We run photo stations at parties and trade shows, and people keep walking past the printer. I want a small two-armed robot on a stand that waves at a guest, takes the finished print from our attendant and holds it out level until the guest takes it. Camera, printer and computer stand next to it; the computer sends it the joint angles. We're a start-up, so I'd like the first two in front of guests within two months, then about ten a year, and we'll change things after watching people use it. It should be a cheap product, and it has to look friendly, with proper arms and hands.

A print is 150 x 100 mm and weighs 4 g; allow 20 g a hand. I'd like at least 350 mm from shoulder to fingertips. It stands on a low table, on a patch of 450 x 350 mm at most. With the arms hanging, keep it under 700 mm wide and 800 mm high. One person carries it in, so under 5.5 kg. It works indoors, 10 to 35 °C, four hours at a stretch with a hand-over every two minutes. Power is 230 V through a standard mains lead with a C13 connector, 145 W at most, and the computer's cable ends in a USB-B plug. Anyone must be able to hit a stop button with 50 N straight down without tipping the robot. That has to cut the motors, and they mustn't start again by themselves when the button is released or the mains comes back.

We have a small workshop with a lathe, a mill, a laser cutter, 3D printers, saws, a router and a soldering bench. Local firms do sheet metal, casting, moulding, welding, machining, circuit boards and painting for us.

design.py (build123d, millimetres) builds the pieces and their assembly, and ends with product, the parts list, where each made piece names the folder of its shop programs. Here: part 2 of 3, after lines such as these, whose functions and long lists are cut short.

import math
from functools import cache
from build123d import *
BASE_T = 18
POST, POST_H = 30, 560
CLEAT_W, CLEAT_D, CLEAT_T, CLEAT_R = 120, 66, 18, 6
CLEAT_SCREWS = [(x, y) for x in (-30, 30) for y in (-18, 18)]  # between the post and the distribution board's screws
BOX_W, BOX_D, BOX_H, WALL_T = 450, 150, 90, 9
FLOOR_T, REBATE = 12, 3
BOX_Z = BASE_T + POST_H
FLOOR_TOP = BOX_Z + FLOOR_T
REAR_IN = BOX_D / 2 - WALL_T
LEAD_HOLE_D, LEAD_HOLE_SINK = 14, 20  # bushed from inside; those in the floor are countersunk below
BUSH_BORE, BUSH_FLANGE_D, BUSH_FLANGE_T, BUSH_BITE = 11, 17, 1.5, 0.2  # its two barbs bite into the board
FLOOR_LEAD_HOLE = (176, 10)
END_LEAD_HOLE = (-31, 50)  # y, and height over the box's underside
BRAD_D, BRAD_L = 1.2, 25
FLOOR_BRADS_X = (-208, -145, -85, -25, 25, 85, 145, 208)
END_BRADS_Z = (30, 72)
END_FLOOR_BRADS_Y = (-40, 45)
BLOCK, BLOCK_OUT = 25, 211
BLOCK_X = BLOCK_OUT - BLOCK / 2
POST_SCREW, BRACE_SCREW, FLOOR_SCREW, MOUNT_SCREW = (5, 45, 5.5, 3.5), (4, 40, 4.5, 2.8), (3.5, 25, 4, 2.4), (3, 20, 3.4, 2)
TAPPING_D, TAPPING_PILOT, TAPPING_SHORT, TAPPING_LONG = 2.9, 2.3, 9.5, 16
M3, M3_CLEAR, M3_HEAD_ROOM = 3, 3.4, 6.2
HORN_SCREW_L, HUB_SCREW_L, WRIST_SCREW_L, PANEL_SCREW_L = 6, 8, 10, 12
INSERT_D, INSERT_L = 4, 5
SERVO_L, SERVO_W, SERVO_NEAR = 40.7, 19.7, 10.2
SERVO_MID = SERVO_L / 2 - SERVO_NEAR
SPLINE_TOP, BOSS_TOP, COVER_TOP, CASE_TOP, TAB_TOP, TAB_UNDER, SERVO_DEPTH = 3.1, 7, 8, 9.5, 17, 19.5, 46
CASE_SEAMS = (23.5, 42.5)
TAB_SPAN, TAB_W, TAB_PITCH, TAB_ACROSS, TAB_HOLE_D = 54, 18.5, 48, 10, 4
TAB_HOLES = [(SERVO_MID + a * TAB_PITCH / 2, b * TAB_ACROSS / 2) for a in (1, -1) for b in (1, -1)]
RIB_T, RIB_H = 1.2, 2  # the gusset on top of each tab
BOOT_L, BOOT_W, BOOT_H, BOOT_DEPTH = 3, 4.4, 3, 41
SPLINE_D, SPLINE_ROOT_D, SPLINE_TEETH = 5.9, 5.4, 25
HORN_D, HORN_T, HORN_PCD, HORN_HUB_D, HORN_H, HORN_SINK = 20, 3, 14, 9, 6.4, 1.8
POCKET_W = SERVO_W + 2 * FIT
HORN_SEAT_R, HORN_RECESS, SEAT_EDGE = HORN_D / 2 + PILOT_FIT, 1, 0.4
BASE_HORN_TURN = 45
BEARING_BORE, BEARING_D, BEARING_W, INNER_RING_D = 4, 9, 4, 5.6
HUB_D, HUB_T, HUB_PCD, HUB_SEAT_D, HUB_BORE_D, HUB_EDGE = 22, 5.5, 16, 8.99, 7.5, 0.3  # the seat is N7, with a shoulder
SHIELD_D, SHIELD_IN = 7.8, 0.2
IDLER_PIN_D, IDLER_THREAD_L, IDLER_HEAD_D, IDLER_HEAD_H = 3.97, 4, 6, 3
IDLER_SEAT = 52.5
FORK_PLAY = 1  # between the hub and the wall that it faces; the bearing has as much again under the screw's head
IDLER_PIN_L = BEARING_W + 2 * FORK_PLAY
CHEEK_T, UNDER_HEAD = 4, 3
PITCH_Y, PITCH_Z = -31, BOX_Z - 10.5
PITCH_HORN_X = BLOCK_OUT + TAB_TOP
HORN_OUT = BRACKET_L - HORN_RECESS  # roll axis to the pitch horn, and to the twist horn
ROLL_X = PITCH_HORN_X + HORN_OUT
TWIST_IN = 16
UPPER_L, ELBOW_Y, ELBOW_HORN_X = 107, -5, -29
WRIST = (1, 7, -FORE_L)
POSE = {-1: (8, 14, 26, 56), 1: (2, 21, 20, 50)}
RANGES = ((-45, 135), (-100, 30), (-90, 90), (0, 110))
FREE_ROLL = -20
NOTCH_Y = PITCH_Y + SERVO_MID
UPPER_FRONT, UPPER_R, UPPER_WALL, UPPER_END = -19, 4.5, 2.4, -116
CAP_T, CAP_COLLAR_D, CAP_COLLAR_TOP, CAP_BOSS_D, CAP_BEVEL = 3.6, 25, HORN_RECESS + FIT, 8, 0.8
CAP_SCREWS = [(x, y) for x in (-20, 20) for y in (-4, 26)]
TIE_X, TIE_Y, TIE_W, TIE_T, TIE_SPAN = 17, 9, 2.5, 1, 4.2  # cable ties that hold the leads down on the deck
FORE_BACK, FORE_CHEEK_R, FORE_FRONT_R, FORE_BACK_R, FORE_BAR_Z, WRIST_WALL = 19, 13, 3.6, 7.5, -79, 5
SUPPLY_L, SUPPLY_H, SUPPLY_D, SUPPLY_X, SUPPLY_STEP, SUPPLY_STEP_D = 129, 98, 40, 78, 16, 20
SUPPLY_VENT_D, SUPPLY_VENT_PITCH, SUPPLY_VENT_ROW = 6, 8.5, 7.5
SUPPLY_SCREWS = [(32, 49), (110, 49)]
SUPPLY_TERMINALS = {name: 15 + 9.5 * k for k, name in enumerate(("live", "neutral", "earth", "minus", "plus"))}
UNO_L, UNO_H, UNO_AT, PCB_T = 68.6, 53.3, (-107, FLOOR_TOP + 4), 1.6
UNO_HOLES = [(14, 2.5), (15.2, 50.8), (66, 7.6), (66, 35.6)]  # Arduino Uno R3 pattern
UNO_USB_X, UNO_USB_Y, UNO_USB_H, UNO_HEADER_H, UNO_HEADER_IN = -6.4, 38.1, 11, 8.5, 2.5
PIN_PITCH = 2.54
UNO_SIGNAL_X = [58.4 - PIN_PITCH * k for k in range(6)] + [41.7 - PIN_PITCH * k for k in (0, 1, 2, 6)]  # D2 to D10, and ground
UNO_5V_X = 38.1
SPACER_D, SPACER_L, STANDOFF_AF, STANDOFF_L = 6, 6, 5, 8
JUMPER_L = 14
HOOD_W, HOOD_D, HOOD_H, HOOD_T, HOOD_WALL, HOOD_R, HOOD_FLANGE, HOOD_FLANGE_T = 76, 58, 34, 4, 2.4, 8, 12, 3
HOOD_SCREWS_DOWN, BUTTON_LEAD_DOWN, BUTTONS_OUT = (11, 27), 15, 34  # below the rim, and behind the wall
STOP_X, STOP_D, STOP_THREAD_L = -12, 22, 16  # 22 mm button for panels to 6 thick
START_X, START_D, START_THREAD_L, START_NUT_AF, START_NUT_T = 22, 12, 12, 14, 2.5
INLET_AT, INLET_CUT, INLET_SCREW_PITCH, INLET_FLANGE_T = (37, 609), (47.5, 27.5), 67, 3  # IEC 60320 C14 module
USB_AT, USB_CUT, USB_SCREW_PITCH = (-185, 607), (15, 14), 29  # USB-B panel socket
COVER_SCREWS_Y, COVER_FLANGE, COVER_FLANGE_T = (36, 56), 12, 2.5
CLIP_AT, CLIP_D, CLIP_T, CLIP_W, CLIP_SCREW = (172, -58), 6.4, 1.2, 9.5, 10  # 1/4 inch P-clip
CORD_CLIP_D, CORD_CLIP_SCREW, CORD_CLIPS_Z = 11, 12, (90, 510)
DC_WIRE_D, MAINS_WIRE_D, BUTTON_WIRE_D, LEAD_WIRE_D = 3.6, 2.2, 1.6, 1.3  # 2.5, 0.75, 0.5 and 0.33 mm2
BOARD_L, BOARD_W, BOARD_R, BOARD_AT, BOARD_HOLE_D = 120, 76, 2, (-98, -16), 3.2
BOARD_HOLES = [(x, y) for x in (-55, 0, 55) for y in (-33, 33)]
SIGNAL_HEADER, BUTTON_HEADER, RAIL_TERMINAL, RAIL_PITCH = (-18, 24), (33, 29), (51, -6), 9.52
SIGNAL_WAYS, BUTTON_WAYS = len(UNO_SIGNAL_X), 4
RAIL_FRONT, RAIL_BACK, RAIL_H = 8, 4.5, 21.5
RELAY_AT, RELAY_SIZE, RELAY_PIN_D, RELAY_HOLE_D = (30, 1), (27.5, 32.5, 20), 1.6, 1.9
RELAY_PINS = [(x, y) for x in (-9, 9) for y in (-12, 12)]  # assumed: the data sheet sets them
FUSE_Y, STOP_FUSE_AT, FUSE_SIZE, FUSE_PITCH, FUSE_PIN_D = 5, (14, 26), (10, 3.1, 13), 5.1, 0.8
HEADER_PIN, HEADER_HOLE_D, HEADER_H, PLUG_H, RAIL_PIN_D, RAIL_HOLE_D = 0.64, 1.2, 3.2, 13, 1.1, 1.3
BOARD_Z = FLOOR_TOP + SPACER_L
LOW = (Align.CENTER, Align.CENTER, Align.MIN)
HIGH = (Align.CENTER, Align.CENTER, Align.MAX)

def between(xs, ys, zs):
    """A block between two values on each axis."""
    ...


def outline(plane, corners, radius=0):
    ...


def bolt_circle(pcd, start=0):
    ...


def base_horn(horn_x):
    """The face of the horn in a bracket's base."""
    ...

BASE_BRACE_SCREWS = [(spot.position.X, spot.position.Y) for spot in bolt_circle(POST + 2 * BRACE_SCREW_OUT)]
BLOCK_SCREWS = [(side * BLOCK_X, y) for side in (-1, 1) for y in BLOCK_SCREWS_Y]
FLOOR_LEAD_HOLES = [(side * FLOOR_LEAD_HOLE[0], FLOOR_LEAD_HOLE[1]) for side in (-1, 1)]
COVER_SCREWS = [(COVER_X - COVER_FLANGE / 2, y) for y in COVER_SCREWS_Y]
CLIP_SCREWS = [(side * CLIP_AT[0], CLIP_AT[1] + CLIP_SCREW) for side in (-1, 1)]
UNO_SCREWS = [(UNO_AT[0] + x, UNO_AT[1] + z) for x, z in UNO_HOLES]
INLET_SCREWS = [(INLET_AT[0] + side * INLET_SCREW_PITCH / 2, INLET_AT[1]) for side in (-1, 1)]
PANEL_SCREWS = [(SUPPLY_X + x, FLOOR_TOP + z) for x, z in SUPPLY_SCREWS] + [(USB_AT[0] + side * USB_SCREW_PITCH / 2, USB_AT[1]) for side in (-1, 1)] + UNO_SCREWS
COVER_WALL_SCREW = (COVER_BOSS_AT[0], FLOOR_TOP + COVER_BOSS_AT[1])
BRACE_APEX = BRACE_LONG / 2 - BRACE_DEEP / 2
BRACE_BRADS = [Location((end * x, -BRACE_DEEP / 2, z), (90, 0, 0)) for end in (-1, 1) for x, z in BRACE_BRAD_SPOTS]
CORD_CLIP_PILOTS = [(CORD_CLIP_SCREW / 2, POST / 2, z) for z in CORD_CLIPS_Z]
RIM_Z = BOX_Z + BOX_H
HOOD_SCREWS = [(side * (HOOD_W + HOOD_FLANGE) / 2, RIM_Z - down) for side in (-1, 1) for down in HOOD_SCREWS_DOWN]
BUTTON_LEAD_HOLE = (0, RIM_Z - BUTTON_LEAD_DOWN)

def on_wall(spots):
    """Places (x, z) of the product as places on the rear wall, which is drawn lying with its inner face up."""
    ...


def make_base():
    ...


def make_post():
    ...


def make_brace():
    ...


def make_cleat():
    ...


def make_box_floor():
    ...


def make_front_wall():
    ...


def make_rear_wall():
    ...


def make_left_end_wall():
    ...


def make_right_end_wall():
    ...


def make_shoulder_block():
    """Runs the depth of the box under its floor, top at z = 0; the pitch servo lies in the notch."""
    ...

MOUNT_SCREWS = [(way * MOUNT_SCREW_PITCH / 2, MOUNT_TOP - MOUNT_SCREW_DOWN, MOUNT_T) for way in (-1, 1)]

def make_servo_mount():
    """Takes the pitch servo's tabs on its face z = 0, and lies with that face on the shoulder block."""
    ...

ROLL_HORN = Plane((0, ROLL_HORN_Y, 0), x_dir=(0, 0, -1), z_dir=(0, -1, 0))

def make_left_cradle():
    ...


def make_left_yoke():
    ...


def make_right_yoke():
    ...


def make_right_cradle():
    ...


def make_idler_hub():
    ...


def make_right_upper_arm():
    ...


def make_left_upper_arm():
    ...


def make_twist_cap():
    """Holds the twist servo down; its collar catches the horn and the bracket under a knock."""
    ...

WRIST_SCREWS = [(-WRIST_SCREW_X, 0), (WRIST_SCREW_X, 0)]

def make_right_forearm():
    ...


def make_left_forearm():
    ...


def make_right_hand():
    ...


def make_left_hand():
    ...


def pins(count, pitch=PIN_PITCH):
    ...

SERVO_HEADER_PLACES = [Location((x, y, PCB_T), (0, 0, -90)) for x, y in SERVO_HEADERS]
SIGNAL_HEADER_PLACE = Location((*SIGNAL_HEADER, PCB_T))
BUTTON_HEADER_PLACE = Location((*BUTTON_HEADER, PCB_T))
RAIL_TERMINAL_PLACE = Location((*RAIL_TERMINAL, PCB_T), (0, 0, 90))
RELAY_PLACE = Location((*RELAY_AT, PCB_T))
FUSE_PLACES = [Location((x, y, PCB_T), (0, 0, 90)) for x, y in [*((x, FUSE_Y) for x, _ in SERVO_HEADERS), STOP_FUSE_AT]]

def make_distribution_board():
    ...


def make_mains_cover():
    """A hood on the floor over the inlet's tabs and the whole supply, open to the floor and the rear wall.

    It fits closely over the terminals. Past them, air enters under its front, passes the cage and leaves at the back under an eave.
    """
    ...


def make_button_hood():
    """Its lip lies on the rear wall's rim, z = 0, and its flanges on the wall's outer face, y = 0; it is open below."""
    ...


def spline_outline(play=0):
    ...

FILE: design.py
def make_servo_case():
    """The shaft is the z axis and the horn's face z = 0; the case reaches toward +x."""
    with BuildPart() as case:
        with BuildSketch(Plane.XY.offset(-SERVO_DEPTH)):
            with Locations((SERVO_MID, 0)):
                RectangleRounded(SERVO_L, SERVO_W, 1.5)
        extrude(amount=SERVO_DEPTH - CASE_TOP)
        for depth in CASE_SEAMS:
            with BuildSketch(Plane.XY.offset(-depth)):
                with Locations((SERVO_MID, 0)):
                    Rectangle(SERVO_L, SERVO_W)
                    RectangleRounded(SERVO_L - 0.6, SERVO_W - 0.6, 1.2, mode=Mode.SUBTRACT)
            extrude(amount=0.4, mode=Mode.SUBTRACT)
        with BuildSketch(Plane.XY.offset(-CASE_TOP)):
            Circle(9)
            with Locations((12, 0)):
                RectangleRounded(26, 16, 2)
        extrude(amount=CASE_TOP - COVER_TOP)
        with Locations((0, 0, -COVER_TOP)):
            Cylinder(6.5, COVER_TOP - BOSS_TOP, align=LOW)
        with BuildSketch(Plane.XY.offset(-TAB_UNDER)):
            with Locations((SERVO_MID, 0)):
                RectangleRounded(TAB_SPAN, TAB_W, 1.5)
            with Locations(*TAB_HOLES):
                Circle(TAB_HOLE_D / 2, mode=Mode.SUBTRACT)
        extrude(amount=TAB_UNDER - TAB_TOP)
        for side in (-1, 1):
            root, tip = (SERVO_MID + side * length / 2 for length in (SERVO_L, TAB_SPAN))
            extrude(outline(Plane.XZ, [(root, -TAB_TOP), (tip, -TAB_TOP), (root, RIB_H - TAB_TOP)]), RIB_T / 2, both=True)
        with Locations((-SERVO_NEAR, 0, -BOOT_DEPTH)):
            Box(2 * BOOT_L, BOOT_W, BOOT_H)
        with Locations((0, 0, -BOSS_TOP)):
            Hole(SPLINE_D / 2 + 0.03, 8)
    return case.part


def make_servo_output():
    with BuildPart() as output:
        extrude(outline(Plane.XY.offset(-SPLINE_TOP), spline_outline()), BOSS_TOP - SPLINE_TOP, dir=(0, 0, -1))
        with Locations((0, 0, -BOSS_TOP)):
            Cylinder(SPLINE_D / 2, 8, align=HIGH)
        with Locations((0, 0, -SPLINE_TOP)):
            Hole(M3 / 2, 6.5)
    return output.part


def make_horn():
    with BuildPart() as horn:
        Cylinder(HORN_D / 2, HORN_T, align=HIGH)
        chamfer(horn.edges().filter_by(GeomType.CIRCLE), 0.3)
        Cylinder(HORN_HUB_D / 2, HORN_H, align=HIGH)
        CounterBoreHole(M3_CLEAR / 2, M3_HEAD_ROOM / 2, HORN_SINK)
        extrude(outline(Plane.XY.offset(-SPLINE_TOP), spline_outline(0.01)), HORN_H, dir=(0, 0, -1), mode=Mode.SUBTRACT)
        with Locations(*bolt_circle(HORN_PCD)):
            Hole(M3 / 2)
    return horn.part


def make_supply():
    """Stands on edge, its base on y = 0 and its perforated cage toward -y; the terminals are in the step at x = 0."""
    with BuildPart() as supply:
        add(between((0, SUPPLY_L), (-SUPPLY_D, 0), (0, SUPPLY_H)))
        add(between((0, SUPPLY_STEP), (-SUPPLY_D, -8), (0, SUPPLY_H)), mode=Mode.SUBTRACT)
        add(between((SUPPLY_STEP + 1, SUPPLY_L - 1), (1 - SUPPLY_D, -8), (1, SUPPLY_H - 1)), mode=Mode.SUBTRACT)
        add(between((55, 90), (-34, -8), (30, 65)))  # transformer
        add(between((2, 14), (-SUPPLY_STEP_D, -8), (10, 58)))
        with Locations(*(Location((8, -SUPPLY_STEP_D, z), (90, 0, 0)) for z in SUPPLY_TERMINALS.values())):
            Cylinder(3, 2, align=LOW)
        with BuildSketch(Plane.XZ.offset(SUPPLY_D)):
            with Locations(*((54 + SUPPLY_VENT_PITCH * (i + k % 2 / 2), 8 + SUPPLY_VENT_ROW * k) for i in range(6) for k in range(12))):
                Circle(SUPPLY_VENT_D / 2)
        extrude(amount=-1, mode=Mode.SUBTRACT)
        with BuildSketch(Plane.XY.offset(SUPPLY_H)):
            with Locations(*((37 + SUPPLY_VENT_PITCH * (i + k % 2 / 2), -12 - SUPPLY_VENT_ROW * k) for i in range(10) for k in range(4))):
                Circle(SUPPLY_VENT_D / 2)
        extrude(amount=-1, mode=Mode.SUBTRACT)
        with Locations(*(Location((x, 0, z), (90, 0, 0)) for x, z in SUPPLY_SCREWS)):
            Hole(M3 / 2, 5)
    return supply.part


def make_controller():
    with BuildPart() as uno:
        add(between((0, UNO_L), (0, UNO_H), (0, PCB_T)))
        with Locations(*UNO_HOLES):
            Hole(1.6)
        with Locations((0, 0, PCB_T)):
            for x, y, length, width, height in ((UNO_USB_X + 8, UNO_USB_Y, 16, 12, UNO_USB_H), (4.5, 8, 12.5, 9, 11), (46, 16.5, 35, 10, 7.5), (19, 26, 11, 4.5, 3.5),
                                                (31.5, UNO_H - UNO_HEADER_IN, 25.4, 2.5, UNO_HEADER_H), (54.6, UNO_H - UNO_HEADER_IN, 20.3, 2.5, UNO_HEADER_H),
                                                (36.8, UNO_HEADER_IN, 20.3, 2.5, UNO_HEADER_H), (57.2, UNO_HEADER_IN, 15.2, 2.5, UNO_HEADER_H)):
                with Locations((x, y)):
                    Box(length, width, height, align=LOW)
        with Locations((UNO_USB_X, UNO_USB_Y, PCB_T + UNO_USB_H / 2)):  # USB-B socket
            Box(18, 8, 7.3, mode=Mode.SUBTRACT)
        with Locations(*((x, y, PCB_T + UNO_HEADER_H) for x, y in [(x, UNO_H - UNO_HEADER_IN) for x in UNO_SIGNAL_X] + [(UNO_5V_X, UNO_HEADER_IN)])):
            Hole(HEADER_PIN / 2, 6)
    return uno.part


def make_usb_plug():
    """Points along +x into the socket, whose mouth is x = 0."""
    with BuildPart() as plug:
        with Locations((2.5, 0, 0)):
            Box(13, 8.04, 7.3)
        with BuildSketch(Plane.YZ.offset(-4)):
            RectangleRounded(13, 12, 3)
        extrude(amount=-28)
        with Locations(Location((-32, 0, 0), (0, -90, 0))):
            Cone(4.5, 3.2, 10, align=LOW)
            for k in range(3):  # ribs of the bend relief
                with Locations((0, 0, 2 + 3 * k)):
                    Cylinder(5.2 - 0.4 * k, 1.4)
    return plug.part


def make_usb_socket():
    """Its flange lies on the inner face of the wall, z = 0; the computer's plug reaches it through the wall's opening."""
    with BuildPart() as socket:
        with BuildSketch():
            SlotOverall(USB_SCREW_PITCH + 10, 10)
        extrude(amount=6)
        with BuildSketch():
            RectangleRounded(18, 16, 3)
        extrude(amount=24)
        Box(8.5, 7.8, 9, align=LOW, mode=Mode.SUBTRACT)
        with Locations(*pins(2, USB_SCREW_PITCH)):
            Hole(M3 / 2)
    return socket.part


def make_inlet():
    """Its flange lies on the outer face of the wall, z = 0; the body reaches inward, along +z."""
    with BuildPart() as inlet:
        with BuildSketch():
            RectangleRounded(INLET_CUT[0] + 6, INLET_CUT[1] + 4, 3)
            SlotOverall(INLET_SCREW_PITCH + 10, 12)
            with Locations(*pins(2, INLET_SCREW_PITCH)):
                Circle(M3_CLEAR / 2, mode=Mode.SUBTRACT)
        extrude(amount=-INLET_FLANGE_T)
        with BuildSketch():
            RectangleRounded(INLET_CUT[0] - 0.5, INLET_CUT[1] - 0.5, 3.5)
        extrude(amount=19)
        with Locations(*((0, y, 19) for y in (-8, 0, 8))):
            Box(4.8, 0.8, 6, align=LOW)
        face = Plane.XY.offset(-INLET_FLANGE_T)
        extrude(outline(face, [(-22, -12), (-11, -12), (-6, -7), (-6, 7), (-11, 12), (-22, 12)], 1), 17, dir=(0, 0, 1), mode=Mode.SUBTRACT)
        with Locations((-16, -7, 14), (-12, 0, 14), (-16, 7, 14)):
            Box(4, 2, 14, align=HIGH)
        with Locations((1, 0, -INLET_FLANGE_T)):  # fuse drawer
            Box(8, 24, 1, align=HIGH)
        with Locations((15, 0, -INLET_FLANGE_T)):  # rocker
            Box(12, 19, 3, align=HIGH)
    return inlet.part


def make_stop_button():
    """Its collar lies on the panel, z = 0."""
    with BuildPart() as button:
        with BuildSketch(Plane.XZ):
            Polygon((0, STOP_THREAD_L), (0, -26), (12, -25), (20, -21), (20, -14), (9, -12), (9, -8), (14.5, -8), (14.5, 0), (STOP_D / 2, 0), (STOP_D / 2, STOP_THREAD_L), align=None)
        revolve(axis=Axis.Z)
    return button.part


def make_stop_contacts():
    with BuildPart() as block:
        Cylinder(14.5, 12, align=LOW)
        Hole(STOP_D / 2)
        with Locations((0, 0, 12)):
            Box(28, 30, 22, align=LOW)
        with Locations((-8, 15, 26), (8, 15, 26)):
            Box(6, 3, 8)
    return block.part


def make_start_button():
    """Its collar lies on the panel, z = 0."""
    with BuildPart() as button:
        add(turned([(0, START_THREAD_L), (0, -5), (4, -4.5), (4.5, -3), (7, -2), (7, 0), (START_D / 2, 0), (START_D / 2, START_THREAD_L)]))
        with Locations((-2.5, 0, START_THREAD_L), (2.5, 0, START_THREAD_L)):
            Box(0.6, 2.8, 5, align=LOW)
    return button.part


def header(count):
    """A 2.54 mm header with a keying wall; it stands on z = 0."""
    with BuildPart() as part:
        Box(count * PIN_PITCH, 5.8, HEADER_H, align=LOW)
        with Locations((0, 2.9, 0)):
            Box((count - 1) * PIN_PITCH, 1, 11, align=(Align.CENTER, Align.MAX, Align.MIN))
        with Locations(*((x, y, -3.2) for x, y in pins(count))):
            Cylinder(HEADER_PIN / 2, 14, align=LOW)
    return part.part


def plug(count):
    with BuildPart() as part:
        with Locations((0, -0.4, 0)):
            Box(count * PIN_PITCH, 4.6, PLUG_H, align=LOW)
        with Locations(*pins(count)):
            Hole(HEADER_PIN / 2, 8)
    return part.part


def make_rail_terminal():
    with BuildPart() as block:
        add(between((-RAIL_PITCH, RAIL_PITCH), (-RAIL_FRONT, RAIL_BACK), (0, RAIL_H)))
        with Locations(*pins(2, RAIL_PITCH)):
            Cylinder(RAIL_PIN_D / 2, 3.5, align=HIGH)
            with Locations((0, 0, RAIL_H)):
                Hole(2.5, 2)
    return block.part


def pinned(size, spots, d):
    """A plain block on soldered pins; it stands on z = 0."""
    with BuildPart() as part:
        Box(*size, align=LOW)
        with Locations(*spots):
            Cylinder(d / 2, 3.5, align=HIGH)
    return part.part


def jumper_end(pin):
    with BuildPart() as end:
        Box(2.5, 2.5, JUMPER_L, align=LOW)
        if pin:
            Cylinder(HEADER_PIN / 2, 6, align=HIGH)
    return end.part


# Standard parts

def ring(bore, outside, height, align=LOW):
    with BuildPart() as part:
        Cylinder(outside / 2, height, align=align)
        Hole(bore / 2)
    return part.part


def make_bearing_outer_ring():
    """With the balls and the two sunk shields."""
    with BuildPart() as part:
        add(ring(INNER_RING_D + 0.1, BEARING_D, BEARING_W))
        with Locations((0, 0, 0), (0, 0, BEARING_W)):
            Cylinder(SHIELD_D / 2, 2 * SHIELD_IN, mode=Mode.SUBTRACT)
    return part.part


def hexagon(across, height, thread):
    with BuildPart() as part:
        with BuildSketch():
            RegularPolygon(across / 2, 6, major_radius=False)
        extrude(amount=height)
        Hole(thread / 2)
    return part.part


def p_clip(bore, screw):
    """Drawn shut; the leads run along x, and its two tabs reach toward +y."""
    outside = bore / 2 + CLIP_T
    with BuildPart() as clip:
        with BuildSketch(Plane.YZ):
            with Locations((0, outside)):
                Circle(outside)
            Rectangle(screw + CLIP_W / 2, 2 * CLIP_T, align=(Align.MIN, Align.MIN))
            with Locations((0, outside)):
                Circle(bore / 2, mode=Mode.SUBTRACT)
        extrude(amount=CLIP_W / 2, both=True)
        with Locations((0, screw)):
            Hole(M3_CLEAR / 2)
    return clip.part


def make_lead_tie():
    """Round the deck, whose top is z = 0, and the leads that run along y on it. Drawn for two leads"""
    half, top = TIE_SPAN / 2, 2 * LEAD_WIRE_D + 0.2
    with BuildPart() as tie:
        add(between((-half - TIE_T, half + TIE_T), (-TIE_W / 2, TIE_W / 2), (-UPPER_WALL - TIE_T, top + TIE_T)))
        add(between((-half, half), (-TIE_W, TIE_W), (-UPPER_WALL, top)), mode=Mode.SUBTRACT)
        with Locations((0, 0, top)):
            Box(4.5, 4.5, 3.5, align=LOW)
    return tie.part


def make_lead_bush():
    """Its flange lies on the panel's inner face, z = 0."""
    with BuildPart() as bush:
        add(ring(BUSH_BORE, LEAD_HOLE_D, WALL_T, HIGH))
        add(ring(BUSH_BORE, BUSH_FLANGE_D, BUSH_FLANGE_T))
        fillet(bush.edges().filter_by(GeomType.CIRCLE).filter_by(lambda e: e.radius < LEAD_HOLE_D / 2 - 1), 0.8)
        chamfer(bush.edges().group_by(Axis.Z)[0].sort_by(SortBy.LENGTH)[-1], SEAT_EDGE)
        for z in (-WALL_T / 3, -2 * WALL_T / 3):
            add(turned([(LEAD_HOLE_D / 2, z), (LEAD_HOLE_D / 2, z - 1.5), (LEAD_HOLE_D / 2 + BUSH_BITE, z)]))
    return bush.part


def turned(profile):
    with BuildPart() as part:
        revolve(outline(Plane.XZ, profile), Axis.Z)
    return part.part


def button_screw(length):
    with BuildPart() as screw:
        add(turned([(0, -length), (1.15, -length), (M3 / 2, 0.36 - length), (M3 / 2, 0), (2.85, 0), (2.85, 0.25), (2.3, 1), (1.3, 1.65), (0, 1.65)]))
        with BuildSketch(Plane.XY.offset(1.65)):
            RegularPolygon(1, 6, major_radius=False)
        extrude(amount=-1.1, mode=Mode.SUBTRACT)
    return screw.part


def make_idler_bolt():
    """A shoulder screw; the shoulder's end is z = 0."""
    top = IDLER_PIN_L + IDLER_HEAD_H
    with BuildPart() as screw:
        add(turned([(0, -IDLER_THREAD_L), (1.15, -IDLER_THREAD_L), (M3 / 2, 0.36 - IDLER_THREAD_L), (M3 / 2, 0), (IDLER_PIN_D / 2, 0),
                    (IDLER_PIN_D / 2, IDLER_PIN_L), (IDLER_HEAD_D / 2, IDLER_PIN_L), (IDLER_HEAD_D / 2, top), (0, top)]))
        with BuildSketch(Plane.XY.offset(top)):
            RegularPolygon(1, 6, major_radius=False)
        extrude(amount=-2, mode=Mode.SUBTRACT)
    return screw.part


def crossed(blank, top, size):
    with BuildPart() as screw:
        add(blank)
        with BuildSketch(Plane.XY.offset(top)):
            Rectangle(size, size / 4)
            Rectangle(size / 4, size)
        extrude(amount=-size / 3, mode=Mode.SUBTRACT)
    return screw.part


def tapping_screw(length):
    r = TAPPING_D / 2
    return crossed(turned([(0, -length), (0.3, -length), (r, 2.3 - length), (r, 0), (2.75, 0), (2.75, 1.4), (1.8, 2.4), (0, 2.4)]), 2.4, TAPPING_D)


def wood_screw(d, length, *_):
    return crossed(turned([(0, -length), (0.04 * d, -length), (d / 2, 1.2 * d - length), (d / 2, -d / 2), (d, 0), (0, 0)]), 0, d)


def make_brad():
    return turned([(0, -BRAD_L), (BRAD_D / 2, 2 - BRAD_L), (BRAD_D / 2, -1), (0.9, -0.8), (0.9, 0), (0, 0)])


# Places

SIDES = (-1, 1)
NAME = {-1: "left", 1: "right"}


def links(side):
    pitch, roll, twist, elbow = POSE[side]
    shoulder = Pos(side * ROLL_X, PITCH_Y, PITCH_Z) * Rot(-pitch, 0, 0)
    rolled = shoulder * Rot(0, side * roll, 0)
    upper = rolled * Pos(-side * TWIST_IN, 0, -HORN_OUT) * Rot(0, 0, -side * twist)
    return shoulder, rolled, upper, upper * Pos(0, ELBOW_Y, -UPPER_L) * Rot(-elbow, 0, 0)


SHOULDER, ROLLED, UPPER, FORE = ({side: links(side)[k] for side in SIDES} for k in range(4))
# On the left the cradle sits on the pitch horn and the yoke hangs below it; on the right it is the other way round.
ON_PITCH = {side: SHOULDER[side] * Rot(0, side * 90, 0) for side in SIDES}
CRADLE = {-1: ON_PITCH[-1], 1: ROLLED[1]}
YOKE = {-1: ROLLED[-1], 1: ON_PITCH[1]}
HAND = {side: FORE[side] * Pos(side * WRIST[0], *WRIST[1:]) for side in SIDES}
FLIP = Rot(180, 0, 0)
TAB_FACES = (Pos(0, 0, -TAB_UNDER) * FLIP, Pos(0, 0, -TAB_TOP), Pos(0, 0, -TAB_TOP), Pos(0, 0, -TAB_UNDER) * FLIP)  # where each axis has its screw heads


def elbow_horn(side):
    return Plane((side * ELBOW_HORN_X, 0, 0), x_dir=(0, 0, 1), z_dir=(-side, 0, 0))


# Each list has the left arm's four axes, then the right arm's.
CASES = [place for side in SIDES for place in (
    Plane((side * PITCH_HORN_X, PITCH_Y, PITCH_Z), x_dir=(0, 1, 0), z_dir=(side, 0, 0)).location,
    CRADLE[side] * ROLL_HORN.location,
    UPPER[side] * Rot(0, 0, 90),
    UPPER[side] * Pos(0, ELBOW_Y, -UPPER_L) * elbow_horn(side).location)]
HORNS = [place for side in SIDES for place in (
    ON_PITCH[side] * base_horn(0).location * Rot(0, 0, BASE_HORN_TURN),
    YOKE[side] * ROLL_HORN.location,
    ROLLED[side] * base_horn(-side * TWIST_IN).location * Rot(0, 0, BASE_HORN_TURN),
    FORE[side] * elbow_horn(side).location)]
IDLERS = [case * Pos(0, 0, -IDLER_SEAT) * FLIP for case in CASES[1::2]]
HUBS = [horn * Pos(0, 0, -IDLER_SEAT - FORK_PLAY) * FLIP for horn in HORNS[1::2]]
MOUNTS = [Plane((side * BLOCK_OUT, NOTCH_Y, PITCH_Z), x_dir=(0, side, 0), z_dir=(side, 0, 0)).location for side in SIDES]
BRACES = [Rot(0, 0, 90 * k) * Plane((POST / 2, 0, BASE_T), x_dir=(1, 0, -1), z_dir=(0, 1, 0)).location * Pos(0, -BRACE_APEX) for k in range(4)]
REAR = Plane((0, BOX_D / 2, BOX_Z), x_dir=(1, 0, 0), z_dir=(0, -1, 0)).location
FRONT = Rot(0, 0, 180) * REAR
ENDS = {side: Plane((side * BOX_W / 2, 0, BOX_Z), x_dir=(0, -side, 0), z_dir=(-side, 0, 0)).location for side in SIDES}
BOARD = Pos(*BOARD_AT, BOARD_Z)
SUPPLY = Pos(SUPPLY_X, REAR_IN, FLOOR_TOP)


def rear(spot, inward=0):
    """A place on the rear wall, so far in from its outer face, with z toward the front."""
    return REAR * Pos(*on_wall([spot])[0], inward)


UNO = rear(UNO_AT, WALL_T + STANDOFF_L)
USB_PLUG = UNO * Pos(UNO_USB_X, UNO_USB_Y, PCB_T + UNO_USB_H / 2)
JUMPER_PINS = [UNO * Pos(x, y, PCB_T + UNO_HEADER_H) for x, y in [(x, UNO_H - UNO_HEADER_IN) for x in UNO_SIGNAL_X] + [(UNO_5V_X, UNO_HEADER_IN)]]
JUMPER_SOCKET = Location((-49, -BOX_D / 2 - 1.5, BOX_Z + 12), (0, -16, 0))
SERVO_PLUGS = [BOARD * place * Pos(0, 0, HEADER_H) for place in SERVO_HEADER_PLACES]
SIGNAL_PLUG = BOARD * SIGNAL_HEADER_PLACE * Pos(0, 0, HEADER_H)
BUTTON_PLUG = BOARD * BUTTON_HEADER_PLACE * Pos(0, 0, HEADER_H)
HOOD = Pos(0, BOX_D / 2, RIM_Z)
STOP, START = (HOOD * Pos(x, BUTTONS_OUT, HOOD_T) * FLIP for x in (STOP_X, START_X))
TIES = [UPPER[side] * Pos(x, TIE_Y, -SERVO_DEPTH) for side, x in ((-1, TIE_X), (1, -TIE_X), (1, TIE_X))]
BUSHES = [*(Pos(x, y, FLOOR_TOP) for x, y in FLOOR_LEAD_HOLES), *(ENDS[side] * Pos(-side * END_LEAD_HOLE[0], END_LEAD_HOLE[1], WALL_T) for side in SIDES),
          rear(BUTTON_LEAD_HOLE, WALL_T)]
CORD_CLIPS = [Plane((x - CORD_CLIP_SCREW, y, BASE_T + z), x_dir=(0, 0, 1), z_dir=(0, 1, 0)).location for x, y, z in CORD_CLIP_PILOTS]
WALL_BRADS = [(x, FLOOR_T / 2) for x in FLOOR_BRADS_X] + [(side * (BOX_W - WALL_T) / 2, z) for side in SIDES for z in END_BRADS_Z]


# Wiring

def at(frame, x, y, z):
    return (frame * Pos(x, y, z)).position


def way(frame, x, y, z):
    return at(frame, x, y, z) - frame.position


def tangents(points, first, last):
    steps = [(b - a).normalized() for a, b in zip(points, points[1:])]
    return [Vector(first), *((a + b).normalized() for a, b in zip(steps, steps[1:])), Vector(last)]


def listed(vector):
    return [round(v, 3) for v in vector]


def cable(d, finish, points, first, last):
    points = [Vector(p) for p in points]
    return {"d": d, "finish": finish, "through": [["frame", listed(p), listed(t)] for p, t in zip(points, tangents(points, first, last))]}


def servo_lead(index, body, route):
    """Three wires side by side from a servo to its plug. route: (body, point), and the way across where the lead must lie flat."""
    case, socket = CASES[index], SERVO_PLUGS[index]
    route = [(body, at(case, -SERVO_NEAR - BOOT_L, 0, -BOOT_DEPTH), way(case, 0, 1, 0)), *route,
             ("frame", at(socket, 0, 0, PLUG_H + 7)), ("frame", at(socket, 0, 0, PLUG_H), way(socket, 1, 0, 0))]
    points = [Vector(stop[1]) for stop in route]
    ways = tangents(points, way(case, -1, 0, 0), (0, 0, -1))
    across = []
    for stop, t in zip(route, ways):
        given = Vector(stop[2]) if len(stop) > 2 else across[-1]
        if across and stop is not route[-1] and given.dot(across[-1]) < 0:
            given = -given
        across.append((given - t * given.dot(t)).normalized())
    spreads = [LEAD_WIRE_D] * (len(route) - 1) + [PIN_PITCH]
    return [{"d": LEAD_WIRE_D, "finish": finish, "through": [[stop[0], listed(p + a * k * s), listed(t)] for stop, p, t, a, s in zip(route, points, ways, across, spreads)]}
            for k, finish in ((-1, "#e8772a plastic"), (0, "#c8321e plastic"), (1, "#6b3018 plastic"))]


def fixed(*points):
    """Way points on the frame, with z from the box's underside."""
    return [("frame", (x, y, BOX_Z + z)) for x, y, z in points]


def to_plug(index, side):
    """Through the clip, where an arm's four leads lie on each other, and on to above a lead's plug."""
    x, y, _ = SERVO_PLUGS[index].position
    layer = index % 4
    lane, z = CLIP_AT[1] + 5 * layer, FLOOR_TOP + CLIP_T + CLIP_D / 2 + (layer - 1.5) * LEAD_WIRE_D
    clip = [("frame", (side * (CLIP_AT[0] + along), CLIP_AT[1], z), (0, 1, 0)) for along in (14, 7, -7, -14)]
    along_floor = [(135, lane, 19), (95, lane, 17), (30, lane, 17), (-20, lane, 22), (-55, lane, 38)]
    return clip + fixed(*(along_floor if side > 0 else [(x - 6, CLIP_AT[1], 30)]), (x + side * 6, y - 7, 52))


def beside(side, offset, *points):
    """Way points on the frame, with x outward, for one of two leads that run together."""
    return fixed(*((side * (x + offset / 2), y + offset, z + offset / 2) for x, y, z in points))


def through_end(side, dy):
    """In through the bush of an end wall, and straight down to the clip."""
    y, z = END_LEAD_HOLE
    return fixed((side * (BOX_W / 2 + 2), y + dy, z), (side * (BOX_W / 2 - WALL_T - 4), y + dy, z)) + beside(side, dy, (203, -38, 38), (199, -53, 21))


def through_floor(side, dy):
    """Up through the bush of the floor, and straight on to the clip."""
    x, y = FLOOR_LEAD_HOLE
    return (fixed((side * x, y + dy, -6), (side * x, y + dy, FLOOR_T / 2), (side * x, y + dy, FLOOR_T + 4))
            + beside(side, dy, (180, -2, 25), (193, -32, 18), (196, -50, 16)))


def in_arm(side, *stops):
    """Way points in an upper arm, with x outward; a fourth value, +1 or -1, lays the lead flat along x."""
    return [(f"{NAME[side]} upper arm", at(UPPER[side], side * x, y, z), *(way(UPPER[side], f, 0, 0) for f in flat)) for x, y, z, *flat in stops]


def under_tie(x, layer):
    """Flat along the deck and through a tie."""
    return [(x, TIE_Y + y, (layer + 0.6) * LEAD_WIRE_D - SERVO_DEPTH, 1) for y in (-3, 3)]


def servo_leads():
    """The leads don't slide: each is held by the clip in the box and, from an upper arm, by a tie there. Its slack hangs free between the two."""
    front, back = ELBOW_Y - POCKET_W / 2 - 0.8, ELBOW_Y + POCKET_W / 2 + 0.8
    twist_way = ((-0.5, -15.8, -38.5, 1), (-3, -15, -33.5), (-10, -13, -31.5), (-16, -8.5, -36), (-17, -2, -42.5, 1), *under_tie(-TIE_X, 1), (-17, 16.5, -38), (-18, 15, -28), (-22, 10, -20), (-29, 8, -16))
    left_loop = ((172, 26, -36), (165, 52, -40), (146, 64, -40), (128, 50, -34), (135, 25, -26), (158, 12, -22), (173, 10, -16))
    # The first lead hangs free round the box's left corner; a raised arm brushes it aside.
    routes = [
        ("frame", fixed((-182, -49, -11), (-176, -62, -10), (-180, -78, -11), (-194, -85, -15), (-210, -86, -10), (-224, -84, 1), (-233, -79, 16), (-237, -68, 33), (-235, -46, 47))
         + through_end(-1, -2)),
        ("left shoulder", [("left shoulder", at(CRADLE[-1], 0, 3.5, 24))] + fixed((-301, -27, 8), (-290, -27, 30), (-270, -28, 49), (-247, -28, 55)) + through_end(-1, 2)),
        ("left upper arm", in_arm(-1, *twist_way) + fixed((-193, -16, -52), (-180, -10, -47), (-177, 2, -37)) + beside(-1, -3, *left_loop) + through_floor(-1, -2)),
        ("left upper arm", in_arm(-1, (8, -7, -125), (1, -13, -123), (-3, front, -116, 1), (-7, front, -101, 1), (-11, front, -69, 1), (-14, -11, -57), (-16.5, -5, -49), (-17, 1, -45, 1),
                                  *under_tie(-TIE_X, 0), (-17, 19.5, -39), (-18, 18.5, -28), (-22, 15, -22), (-29, 13, -19))
         + fixed((-193, -10, -55), (-179, -4, -50), (-175, 8, -36)) + beside(-1, 3, *left_loop) + through_floor(-1, 2)),
        ("frame", fixed((182, -49, -11), (174, -52, -20), (171, -58, -36), (178, -56, -46), (180, -38, -44), (177, -4, -30)) + through_floor(1, -2)),
        ("right roll link", [("right roll link", at(CRADLE[1], 0, 3.5, 24))] + fixed((274, -18, 25), (273, -4, 25), (272, 12, 14), (264, 20, 11), (255, 12, 22), (247, -10, 36), (239, -28, 47)) + through_end(1, -2)),
        ("right upper arm", in_arm(1, *twist_way) + fixed((176, -34, -54), (157, -42, -64), (145, -42, -63), (150, -38, -52), (164, -16, -32), (160, 12, -28), (158, 38, -26), (170, 46, -23), (177, 30, -20))
         + through_floor(1, 2)),
        ("right upper arm", in_arm(1, (7, -6, -125), (1, 0, -124), (3, back, -116, 1), (5, back, -101, 1), (4, back, -78, 1), (4, back, -70, 1), (7, 1, -60), (15, -6, -53), (17, -4, -46.5), (17, 1, -44.7, 1),
                                   *under_tie(TIE_X, 0), (18, 17, -39), (22, 17, -32), (28, 21, -27), (29, 32, -18))
         + fixed((283, 32, -48), (298, 50, -28), (297, 40, -5), (283, 17, 15), (264, -9, 35), (244, -26, 47)) + through_end(1, 2)),
    ]
    return [wire for k, (body, route) in enumerate(routes) for wire in servo_lead(k, body, route + to_plug(k, SIDES[k // 4]))]


def box_wiring():
    terminal = {name: at(SUPPLY, 2, -15, z) for name, z in SUPPLY_TERMINALS.items()}
    rail_minus, rail_plus = (at(BOARD * RAIL_TERMINAL_PLACE, x, -RAIL_FRONT, 6) for x, _ in pins(2, RAIL_PITCH)[::-1])
    out, down, forward = (-1, 0, 0), (0, 0, -1), (0, -1, 0)
    wires = []
    for y, name, finish in ((-8, "live", "brown plastic"), (0, "neutral", "blue plastic"), (8, "earth", "#9ab428 plastic")):
        tab = at(rear(INLET_AT), 0, y, 25)
        wires.append(cable(MAINS_WIRE_D, finish, [tab, tab + (10, -10, 0), (tab + terminal[name]) / 2 + (4, -9, 0), terminal[name]], (0.3, -1, 0), (1, 0, 0)))
    white = "#f0ece0 plastic"
    wires.append(cable(DC_WIRE_D, white, [terminal["plus"], terminal["plus"] - (16, 0, 0), (54, 32, BOX_Z + 73), (40, 17, BOX_Z + 84), (22, 10, BOX_Z + 78), (12, -8, BOX_Z + 54),
                                          (2, -23, BOX_Z + 33), rail_plus + (18, 0, 0), rail_plus], out, out))
    wires.append(cable(DC_WIRE_D, "black plastic", [terminal["minus"], terminal["minus"] - (16, 0, 0), (46, 36, BOX_Z + 59), (22, 16, BOX_Z + 56), (-2, -8, BOX_Z + 32), rail_minus + (18, 0, 0), rail_minus], out, out))
    # two wires from each button, through the rear wall to the button plug
    tags = [(at(STOP, x, 16.5, 26), forward, (-x / 4, -7, 2)) for x in (-8, 8)] + [(at(START, x, 0, START_THREAD_L + 5), down, (-3, -9, -7)) for x in (-2.5, 2.5)]
    for (tag, leaves, bend), (x, _), (across, _) in zip(tags, pins(BUTTON_WAYS), pins(BUTTON_WAYS, BUTTON_WIRE_D + 0.2)):
        end = at(BUTTON_PLUG, x, 0, PLUG_H)
        wall = [at(rear(BUTTON_LEAD_HOLE), across, 0, inward) for inward in (-2, WALL_T + 4)]
        wires.append(cable(BUTTON_WIRE_D, white, [tag, tag + bend, *wall, (across - 10, 40, BOX_Z + 78), (across - 36, 22, BOX_Z + 72), end + (2, 0, 16), end], leaves, down))
    colours = ("brown", "orange", "yellow", "white", "red", "orange", "yellow", "white", "red", "black")
    for k, (pin, (x, _), colour) in enumerate(zip(JUMPER_PINS, pins(SIGNAL_WAYS)[::-1], colours)):
        start, end = at(pin, 0, 0, JUMPER_L), at(SIGNAL_PLUG, x, 0, PLUG_H)
        wires.append(cable(LEAD_WIRE_D, f"{colour} plastic", [start, start + (-6, -14, 5 + k % 3 * 3), ((start.X + end.X) / 2 - 8, 8, BOX_Z + 78 + k % 3 * 3), end + (0, 0, 22), end], forward, down))
    # the spare 5 V jumper hangs over the front wall
    start, rim = at(JUMPER_PINS[-1], 0, 0, JUMPER_L), RIM_Z
    wires.append(cable(1.6, "#d8402a plastic", [start, start + (12, -7, 4), (-28, 18, BOX_Z + 34), (-2, -16, BOX_Z + 58), (30, -42, rim - 4), (14, -62, rim + 4), (-8, -74, rim + 3), (-26, -78, rim - 5), (-48, -78, rim - 19),
                                               (-63, -78, rim - 39), (-61, -77, rim - 52), at(JUMPER_SOCKET, 0, 0, JUMPER_L)], forward, way(JUMPER_SOCKET, 0, 0, -1)))
    wires.append(cable(5, "#1e4fb4 plastic", [at(USB_PLUG, -42, 0, 0), (-184, 42, BOX_Z + 64), (-205, 20, BOX_Z + 60), (-206, -4, BOX_Z + 40), (-192, 6, BOX_Z + 27), at(rear(USB_AT, WALL_T), 0, 0, 24)], out, (0, 1, 0)))
    return wires

if __name__ == "__main__":
    brace, block, mount, cap, hub = make_brace(), make_shoulder_block(), make_servo_mount(), make_twist_cap(), make_idler_hub()
    case, output, horn = make_servo_case(), make_servo_output(), make_horn()
    horn_screw, hub_screw, wrist_screw, panel_screw = (button_screw(length) for length in (HORN_SCREW_L, HUB_SCREW_L, WRIST_SCREW_L, PANEL_SCREW_L))
    tab_screw, board_screw = tapping_screw(TAPPING_SHORT), tapping_screw(TAPPING_LONG)
    post_screw, brace_screw, floor_screw, mount_screw = (wood_screw(*size) for size in (POST_SCREW, BRACE_SCREW, FLOOR_SCREW, MOUNT_SCREW))
    insert, idler_bolt, spacer, brad = ring(M3, INSERT_D, INSERT_L, HIGH), make_idler_bolt(), ring(3.2, SPACER_D, SPACER_L), make_brad()
    inner_ring, outer_ring = ring(BEARING_BORE, INNER_RING_D, BEARING_W), make_bearing_outer_ring()
    standoff, clip, cord_clip = hexagon(STANDOFF_AF, STANDOFF_L, M3), p_clip(CLIP_D, CLIP_SCREW), p_clip(CORD_CLIP_D, CORD_CLIP_SCREW)
    tie, bush = make_lead_tie(), make_lead_bush()
    servo_header, servo_plug, jumper_pin = header(3), plug(3), jumper_end(True)
    fuse = pinned(FUSE_SIZE, pins(2, FUSE_PITCH), FUSE_PIN_D)
    assembly = Compound(children=[
        Pos(0, 0, 0) * make_base(),  # Base-1
        Pos(0, 0, BASE_T) * make_post(),  # Post-1
        *[place * brace for place in BRACES],  # Brace
        Pos(0, 0, BOX_Z - CLEAT_T) * make_cleat(),  # Cleat-1
        Pos(0, 0, BOX_Z) * make_box_floor(),  # Box floor-1
        FRONT * make_front_wall(),  # Front wall-1
        REAR * make_rear_wall(),  # Rear wall-1
        ENDS[-1] * make_left_end_wall(),  # Left end wall-1
        ENDS[1] * make_right_end_wall(),  # Right end wall-1
        *[Pos(side * BLOCK_X, 0, BOX_Z) * block for side in SIDES],  # Shoulder block
        *[place * post_screw for place in (FLIP, Pos(0, 0, FLOOR_TOP))],  # Post screw
        *[Pos(x, y) * FLIP * brace_screw for x, y in BASE_BRACE_SCREWS],  # Brace screw
        *[Pos(x, y, FLOOR_TOP) * floor_screw for x, y in CLEAT_SCREWS + BLOCK_SCREWS],  # Floor screw
        *[place * spot * brad for place in BRACES for spot in BRACE_BRADS],  # Brace brad
        *[wall * Pos(*spot) * FLIP * brad for wall in (REAR, FRONT) for spot in WALL_BRADS],  # Wall brad
        *[ENDS[side] * Pos(-side * y, FLOOR_T / 2) * FLIP * brad for side in SIDES for y in END_FLOOR_BRADS_Y],  # End brad
        *[place * mount for place in MOUNTS],  # Servo mount
        *[place * Pos(*spot) * mount_screw for place in MOUNTS for spot in MOUNT_SCREWS],  # Mount screw
        CRADLE[-1] * make_left_cradle(),  # Left cradle-1
        YOKE[-1] * make_left_yoke(),  # Left yoke-1
        YOKE[1] * make_right_yoke(),  # Right yoke-1
        CRADLE[1] * make_right_cradle(),  # Right cradle-1
        UPPER[-1] * make_left_upper_arm(),  # Left upper arm-1
        UPPER[1] * make_right_upper_arm(),  # Right upper arm-1
        *[UPPER[side] * cap for side in SIDES],  # Twist cap
        FORE[-1] * make_left_forearm(),  # Left forearm-1
        FORE[1] * make_right_forearm(),  # Right forearm-1
        HAND[-1] * make_left_hand(),  # Left hand-1
        HAND[1] * make_right_hand(),  # Right hand-1
        *[place * case for place in CASES],  # Servo case
        *[place * output for place in HORNS],  # Servo output
        *[place * horn for place in HORNS],  # Horn
        *[place * Pos(0, 0, -HORN_SINK) * horn_screw for place in HORNS],  # Spline screw
        *[place * spot * Pos(0, 0, UNDER_HEAD) * horn_screw for place in HORNS for spot in bolt_circle(HORN_PCD)],  # Horn screw
        *[place * Pos(x, y) * TAB_FACES[0] * tab_screw for place in CASES[::4] for x, y in TAB_HOLES],  # Pitch tab screw
        *[place * Pos(x, y) * TAB_FACES[k % 4] * tab_screw for k, place in enumerate(CASES) if k % 4 for x, y in TAB_HOLES[:2]],  # Tab screw
        *[UPPER[side] * Pos(x, y, CAP_T - COVER_TOP) * tab_screw for side in SIDES for x, y in CAP_SCREWS],  # Cap screw
        *[place * insert for place in IDLERS],  # Idler insert
        *[place * Pos(0, 0, FORK_PLAY) * inner_ring for place in IDLERS],  # Bearing inner ring
        *[place * idler_bolt for place in IDLERS],  # Idler bolt
        *[place * outer_ring for place in HUBS],  # Bearing outer ring
        *[place * hub for place in HUBS],  # Idler hub
        *[place * spot * Pos(0, 0, HUB_T + CHEEK_T) * hub_screw for place in HUBS for spot in bolt_circle(HUB_PCD)],  # Hub screw
        *[HAND[side] * Pos(*spot) * insert for side in SIDES for spot in WRIST_SCREWS],  # Wrist insert
        *[HAND[side] * Pos(*spot, WRIST_WALL) * wrist_screw for side in SIDES for spot in WRIST_SCREWS],  # Wrist screw
        SUPPLY * make_supply(),  # Supply-1
        Pos(0, 0, FLOOR_TOP) * make_mains_cover(),  # Mains cover-1
        rear(INLET_AT) * make_inlet(),  # Mains inlet-1
        HOOD * make_button_hood(),  # Button hood-1
        *[rear(spot, -HOOD_FLANGE_T) * FLIP * tab_screw for spot in HOOD_SCREWS],  # Hood screw
        STOP * make_stop_button(),  # Stop button-1
        STOP * Pos(0, 0, HOOD_T) * make_stop_contacts(),  # Stop contacts-1
        START * make_start_button(),  # Start button-1
        START * Pos(0, 0, HOOD_T) * hexagon(START_NUT_AF, START_NUT_T, START_D),  # Start nut-1
        rear(USB_AT, WALL_T) * make_usb_socket(),  # USB socket-1
        UNO * make_controller(),  # Controller-1
        USB_PLUG * make_usb_plug(),  # USB plug-1
        BOARD * make_distribution_board(),  # Distribution board-1
        BOARD * RAIL_TERMINAL_PLACE * make_rail_terminal(),  # Rail terminal-1
        BOARD * RELAY_PLACE * pinned(RELAY_SIZE, RELAY_PINS, RELAY_PIN_D),  # Relay-1
        *[BOARD * place * fuse for place in FUSE_PLACES[:-1]],  # Servo fuse
        BOARD * FUSE_PLACES[-1] * fuse,  # Stop fuse-1
        BOARD * SIGNAL_HEADER_PLACE * header(SIGNAL_WAYS),  # Signal header-1
        SIGNAL_PLUG * plug(SIGNAL_WAYS),  # Signal plug-1
        BOARD * BUTTON_HEADER_PLACE * header(BUTTON_WAYS),  # Button header-1
        BUTTON_PLUG * plug(BUTTON_WAYS),  # Button plug-1
        *[BOARD * place * servo_header for place in SERVO_HEADER_PLACES],  # Servo header
        *[place * servo_plug for place in SERVO_PLUGS],  # Servo plug
        *[place * jumper_pin for place in JUMPER_PINS],  # Jumper pin
        JUMPER_SOCKET * jumper_end(False),  # Jumper socket-1
        *[rear(spot, WALL_T) * standoff for spot in UNO_SCREWS],  # Standoff
        *[UNO * Pos(x, y, PCB_T) * horn_screw for x, y in UNO_HOLES],  # Controller screw
        *[BOARD * Pos(x, y, -SPACER_L) * spacer for x, y in BOARD_HOLES],  # Spacer
        *[BOARD * Pos(x, y, PCB_T) * board_screw for x, y in BOARD_HOLES],  # Board screw
        *[rear(spot) * FLIP * panel_screw for spot in PANEL_SCREWS],  # Panel screw
        *[rear(spot, -INLET_FLANGE_T) * FLIP * tab_screw for spot in INLET_SCREWS],  # Inlet screw
        *[Pos(x, y, FLOOR_TOP + COVER_FLANGE_T) * tab_screw for x, y in COVER_SCREWS],  # Cover screw
        rear(COVER_WALL_SCREW) * FLIP * board_screw,  # Cover wall screw-1
        *[Pos(side * CLIP_AT[0], CLIP_AT[1], FLOOR_TOP) * clip for side in SIDES],  # Lead clip
        *[Pos(x, y, FLOOR_TOP + 2 * CLIP_T) * tab_screw for x, y in CLIP_SCREWS],  # Clip screw
        *[place * cord_clip for place in CORD_CLIPS],  # Cord clip
        *[place * Pos(0, CORD_CLIP_SCREW, 2 * CLIP_T) * tab_screw for place in CORD_CLIPS],  # Cord clip screw
        *[place * bush for place in BUSHES],  # Lead bush
        *[place * tie for place in TIES],  # Lead tie
    ])

    def named(piece, first, count=1):
        return [f"{piece}-{first + k}" for k in range(count)]

    def share(piece, index, each=1):
        """The copies of a piece that belong to the index-th of a row of like joints."""
        return named(piece, index * each + 1, each)

    def put(copies, frame, *direction, travel=20):
        return {"put": copies, "from": listed(way(frame, *direction)), "travel": travel}

    def lowered(copy):
        """Down into the box, then back against its rear wall."""
        return {"put": [copy], "path": [[0, -20, 0], [0, 0, 90]]}

    WORLD, UP, DOWN = Pos(0, 0, 0), (0, 0, 1), (0, 0, -1)

    def tab_screws(k):
        return share("Pitch tab screw", k // 4, 4) if k % 4 == 0 else share("Tab screw", k - 1 - k // 4, 2)

    def case_side(k):
        """What is fast to a servo's case."""
        idler = [c for piece in ("Idler insert", "Bearing inner ring", "Idler bolt") for c in share(piece, k // 2)]
        return share("Servo case", k) + tab_screws(k) + (idler if k % 2 else [])

    def horn_side(k):
        """What turns with a servo's output."""
        idler = share("Bearing outer ring", k // 2) + share("Idler hub", k // 2) + share("Hub screw", k // 2, 4)
        return share("Servo output", k) + share("Horn", k) + share("Spline screw", k) + share("Horn screw", k, 4) + (idler if k % 2 else [])

    def servo_group(k):
        return {"group": f"servo {k + 1}", "steps": [{"put": share("Servo case", k) + share("Servo output", k)},
                                                     put(share("Horn", k), HORNS[k], *UP), put(share("Spline screw", k), HORNS[k], *UP)]}

    def insert_step(k):
        return put(share("Idler insert", k // 2), IDLERS[k // 2], *UP)

    def hub_steps(k):
        """The hub, with its bearing, goes onto the fork while that is still on the bench."""
        j, place = k // 2, HUBS[k // 2]
        return [{"group": f"idler {j + 1}", "steps": [{"put": share("Idler hub", j)}, put(share("Bearing outer ring", j) + share("Bearing inner ring", j), place, *DOWN)]},
                put([f"@idler {j + 1}"], place, *DOWN), put(share("Hub screw", j, 4), place, *UP)]

    def fork_screws(k):
        return [put(share("Horn screw", k, 4), HORNS[k], *UP), put(share("Idler bolt", k // 2), HORNS[k], *DOWN)]

    def roll_servo_steps(side, k):
        return [insert_step(k), servo_group(k), put([f"@servo {k + 1}"], CRADLE[side], *UP, travel=60), put(tab_screws(k), CASES[k], *UP, travel=30)]

    def ties(side):
        return named("Lead tie", 1) if side < 0 else named("Lead tie", 2, 2)

    def arm_steps(side):
        i, name, Name = SIDES.index(side), NAME[side], NAME[side].title()
        pitch, roll, twist, elbow = range(4 * i, 4 * i + 4)
        on_pitch, on_twist = (f"{Name} cradle-1", f"@{name} yoke")[::-side]
        yoke_group = {"group": f"{name} yoke", "steps": [{"put": [f"{Name} yoke-1"]}, *hub_steps(roll)]}
        return [
            {"group": f"{name} pitch drive", "steps": [{"put": share("Servo mount", i)}, servo_group(pitch), put([f"@servo {pitch + 1}"], CASES[pitch], *DOWN, travel=40),
                                                       put(tab_screws(pitch), CASES[pitch], *DOWN, travel=40)]},
            put([f"@{name} pitch drive"], WORLD, side, 0, 0, travel=70), put(share("Mount screw", i, 2), WORLD, side, 0, 0, travel=40),
            *([yoke_group] if side > 0 else []),
            put([on_pitch], WORLD, side, 0, 0), put(share("Horn screw", pitch, 4), WORLD, side, 0, 0, travel=60),
            *(roll_servo_steps(side, roll) if side < 0 else []),
            {"group": f"{name} arm", "steps": [
                {"put": [f"{Name} upper arm-1"]}, insert_step(elbow),
                servo_group(elbow), put([f"@servo {elbow + 1}"], UPPER[side], *DOWN, travel=60), put(tab_screws(elbow), CASES[elbow], *DOWN, travel=50),
                servo_group(twist), put([f"@servo {twist + 1}"], UPPER[side], *UP, travel=50), put(tab_screws(twist), UPPER[side], *UP, travel=30),
                {"put": ties(side), "in_place": "tied"},
                put(share("Twist cap", i), UPPER[side], *UP), put(share("Cap screw", i, 4), UPPER[side], *UP),
                *([yoke_group] if side < 0 else []),
                put([on_twist], UPPER[side], *UP), put(share("Horn screw", twist, 4), UPPER[side], *UP, travel=60),
                *(roll_servo_steps(side, roll) if side > 0 else []),
                {"group": f"{name} lower arm", "steps": [{"put": [f"{Name} hand-1"]}, put(share("Wrist insert", i, 2), FORE[side], *UP),
                                                         put([f"{Name} forearm-1"], FORE[side], *UP), put(share("Wrist screw", i, 2), FORE[side], *UP, travel=160), *hub_steps(elbow)]},
                put([f"@{name} lower arm"], FORE[side], *DOWN, travel=50), *fork_screws(elbow)]},
            put([f"@{name} arm"], YOKE[side], 0, 0, side, travel=90), *fork_screws(roll)]

    bodies, joints, drives = {"frame": []}, [], []
    for i, side in enumerate(SIDES):
        name, Name = NAME[side], NAME[side].title()
        pitch, roll, twist, elbow = range(4 * i, 4 * i + 4)
        brackets = [[f"{Name} cradle-1", *case_side(roll)], [f"{Name} yoke-1", *horn_side(roll)]][::-side]
        chain = {f"{name} shoulder": horn_side(pitch) + brackets[0],
                 f"{name} roll link": brackets[1] + horn_side(twist),
                 f"{name} upper arm": [f"{Name} upper arm-1", *share("Twist cap", i), *share("Cap screw", i, 4), *ties(side), *case_side(twist), *case_side(elbow)],
                 f"{name} forearm": [f"{Name} forearm-1", f"{Name} hand-1", *share("Wrist insert", i, 2), *share("Wrist screw", i, 2), *horn_side(elbow)]}
        bodies.update(chain)
        axes = (("shoulder pitch", SHOULDER[side], (-1, 0, 0)), ("shoulder roll", ROLLED[side], (0, side, 0)), ("twist", UPPER[side], (0, 0, -side)), ("elbow", FORE[side], (-1, 0, 0)))
        for k, ((axis_name, frame, axis), on, moves, posed, (low, high)) in enumerate(zip(axes, ["frame", *chain], chain, POSE[side], RANGES)):
            joints.append({"name": f"{name} {axis_name}", "type": "hinge", "on": on, "moves": moves, "at": listed(frame.position),
                           "axis": list(way(frame, *axis)), "range": [low - posed, high - posed]})
            if axis_name in ("shoulder pitch", "twist"):  # their full swing clears the box and the post once the arm is rolled outward
                joints[-1]["after"] = {f"{name} shoulder roll": FREE_ROLL - POSE[side][1]}
            # 11 kg cm at stall on 6 V, 375 deg/s free. Such a servo bears a third of stall for long, and then makes 250 deg/s; the controller asks about 60.
            # A level arm takes more than that third, so it is only passed through; the poses that are held take a quarter of stall or less.
            drives.append({"joint": f"{name} {axis_name}", "by": share("Servo case", 4 * i + k) + share("Servo output", 4 * i + k), "rated": 0.36, "peak": 1.08, "speed": 250, "brake": False})

    def pose(left, right, seconds):
        return {"move": {joint["name"]: to - posed for joint, to, posed in zip(joints, left + right, POSE[-1] + POSE[1])}, "seconds": seconds}

    WHITE, PINE, MDF = "#f2efe6 plastic", "#e6c088 pine", "#bf9568 MDF"
    SERVO = {"bought": "standard hobby servo MG996R 6 V 2.5 A stall, metal gears, ball bearings, potentiometer, with a 1 m lead"}
    STOP_UNIT, START_UNIT = "emergency stop button 22 mm, latching, normally closed 10 A", "push button 12 mm, momentary, normally open 2 A"
    BUTTON_HEAD, TAPPING = {"bought": f"ISO7380 M3x{HORN_SCREW_L}", "finish": "blackened steel"}, {"bought": f"TAPPING 2.9x{TAPPING_SHORT}"}
    LONG_TAPPING = {"bought": f"TAPPING 2.9x{TAPPING_LONG}"}
    BRAD = {"bought": f"brad nail {BRAD_D} x {BRAD_L}", "material": "steel", "finish": "blackened steel"}

    def made(name, material, finish):
        return {name: {"folder": name.lower().replace(" ", "_"), "material": material, "finish": finish}}

    def tapped(spots, z0, z1):
        return [{"male": False, "d": M3, "pitch": 0.5, "from": [x, y, z0], "to": [x, y, z1]} for x, y in spots]

    def plastic(name, colour, grams):
        return {"bought": name, "material": "PA6", "finish": f"{colour} plastic", "grams": grams}

    def circle_spots(pcd):
        return [tuple(listed(spot.position)[:2]) for spot in bolt_circle(pcd)]

    pieces = {}
    for names, material, finish in (
            (("Base",), "MDF", "white paint"), (("Post", "Brace", "Shoulder block"), "pine", PINE), (("Cleat",), "plywood", "plywood"),
            (("Box floor", "Front wall", "Rear wall", "Left end wall", "Right end wall"), "MDF", MDF),
            (("Servo mount", "Twist cap", *(f"{s} {p}" for s in ("Left", "Right") for p in ("cradle", "yoke", "upper arm", "forearm", "hand"))), "PLA", WHITE),
            (("Mains cover",), "ABS V0", "black plastic"), (("Button hood",), "PLA", "yellow plastic"),
            (("Idler hub",), "aluminium 6061-T6", "aluminium"), (("Distribution board",), "FR4", "green")):
        for name in names:
            pieces.update(made(name, material, finish))
    pieces["Idler hub"]["threads"] = tapped(circle_spots(HUB_PCD), HUB_T, 0)
    pieces.update({
        **{name: {"bought": f"WOOD {d}x{length}"} for name, (d, length, *_) in (("Post screw", POST_SCREW), ("Brace screw", BRACE_SCREW), ("Floor screw", FLOOR_SCREW), ("Mount screw", MOUNT_SCREW))},
        "Brace brad": BRAD, "Wall brad": BRAD, "End brad": BRAD,
        "Servo case": {**SERVO, "material": "PA6", "finish": "black plastic", "grams": 52},
        "Servo output": {**SERVO, "material": "brass", "finish": "brass", "grams": 3, "threads": tapped([(0, 0)], -SPLINE_TOP, -SPLINE_TOP - 6.5)},
        "Horn": {"bought": "25T black aluminium disc horn 20 mm, 4 x M3 on 14", "material": "aluminium", "finish": "black paint", "grams": 2.5, "threads": tapped(circle_spots(HORN_PCD), 0, -HORN_T)},
        "Spline screw": BUTTON_HEAD, "Horn screw": BUTTON_HEAD, "Hub screw": {**BUTTON_HEAD, "bought": f"ISO7380 M3x{HUB_SCREW_L}"}, "Controller screw": BUTTON_HEAD,
        "Pitch tab screw": TAPPING, "Tab screw": TAPPING, "Cap screw": TAPPING, "Inlet screw": TAPPING, "Cover screw": TAPPING, "Clip screw": TAPPING,
        "Hood screw": TAPPING, "Cord clip screw": TAPPING,
        "Board screw": LONG_TAPPING, "Cover wall screw": LONG_TAPPING, "Panel screw": {"bought": f"ISO7380 M3x{PANEL_SCREW_L}"},
        "Idler bolt": {"bought": f"socket shoulder screw {BEARING_BORE} x {IDLER_PIN_L}, M3", "material": "steel", "finish": "blackened steel",
                       "threads": [{"male": True, "d": M3, "pitch": 0.5, "from": [0, 0, 0], "to": [0, 0, -IDLER_THREAD_L]}]},
        "Wrist screw": {"bought": f"ISO7380 M3x{WRIST_SCREW_L}"},
        "Idler insert": {"bought": f"INSERT M3x{INSERT_L}"}, "Wrist insert": {"bought": f"INSERT M3x{INSERT_L}"},
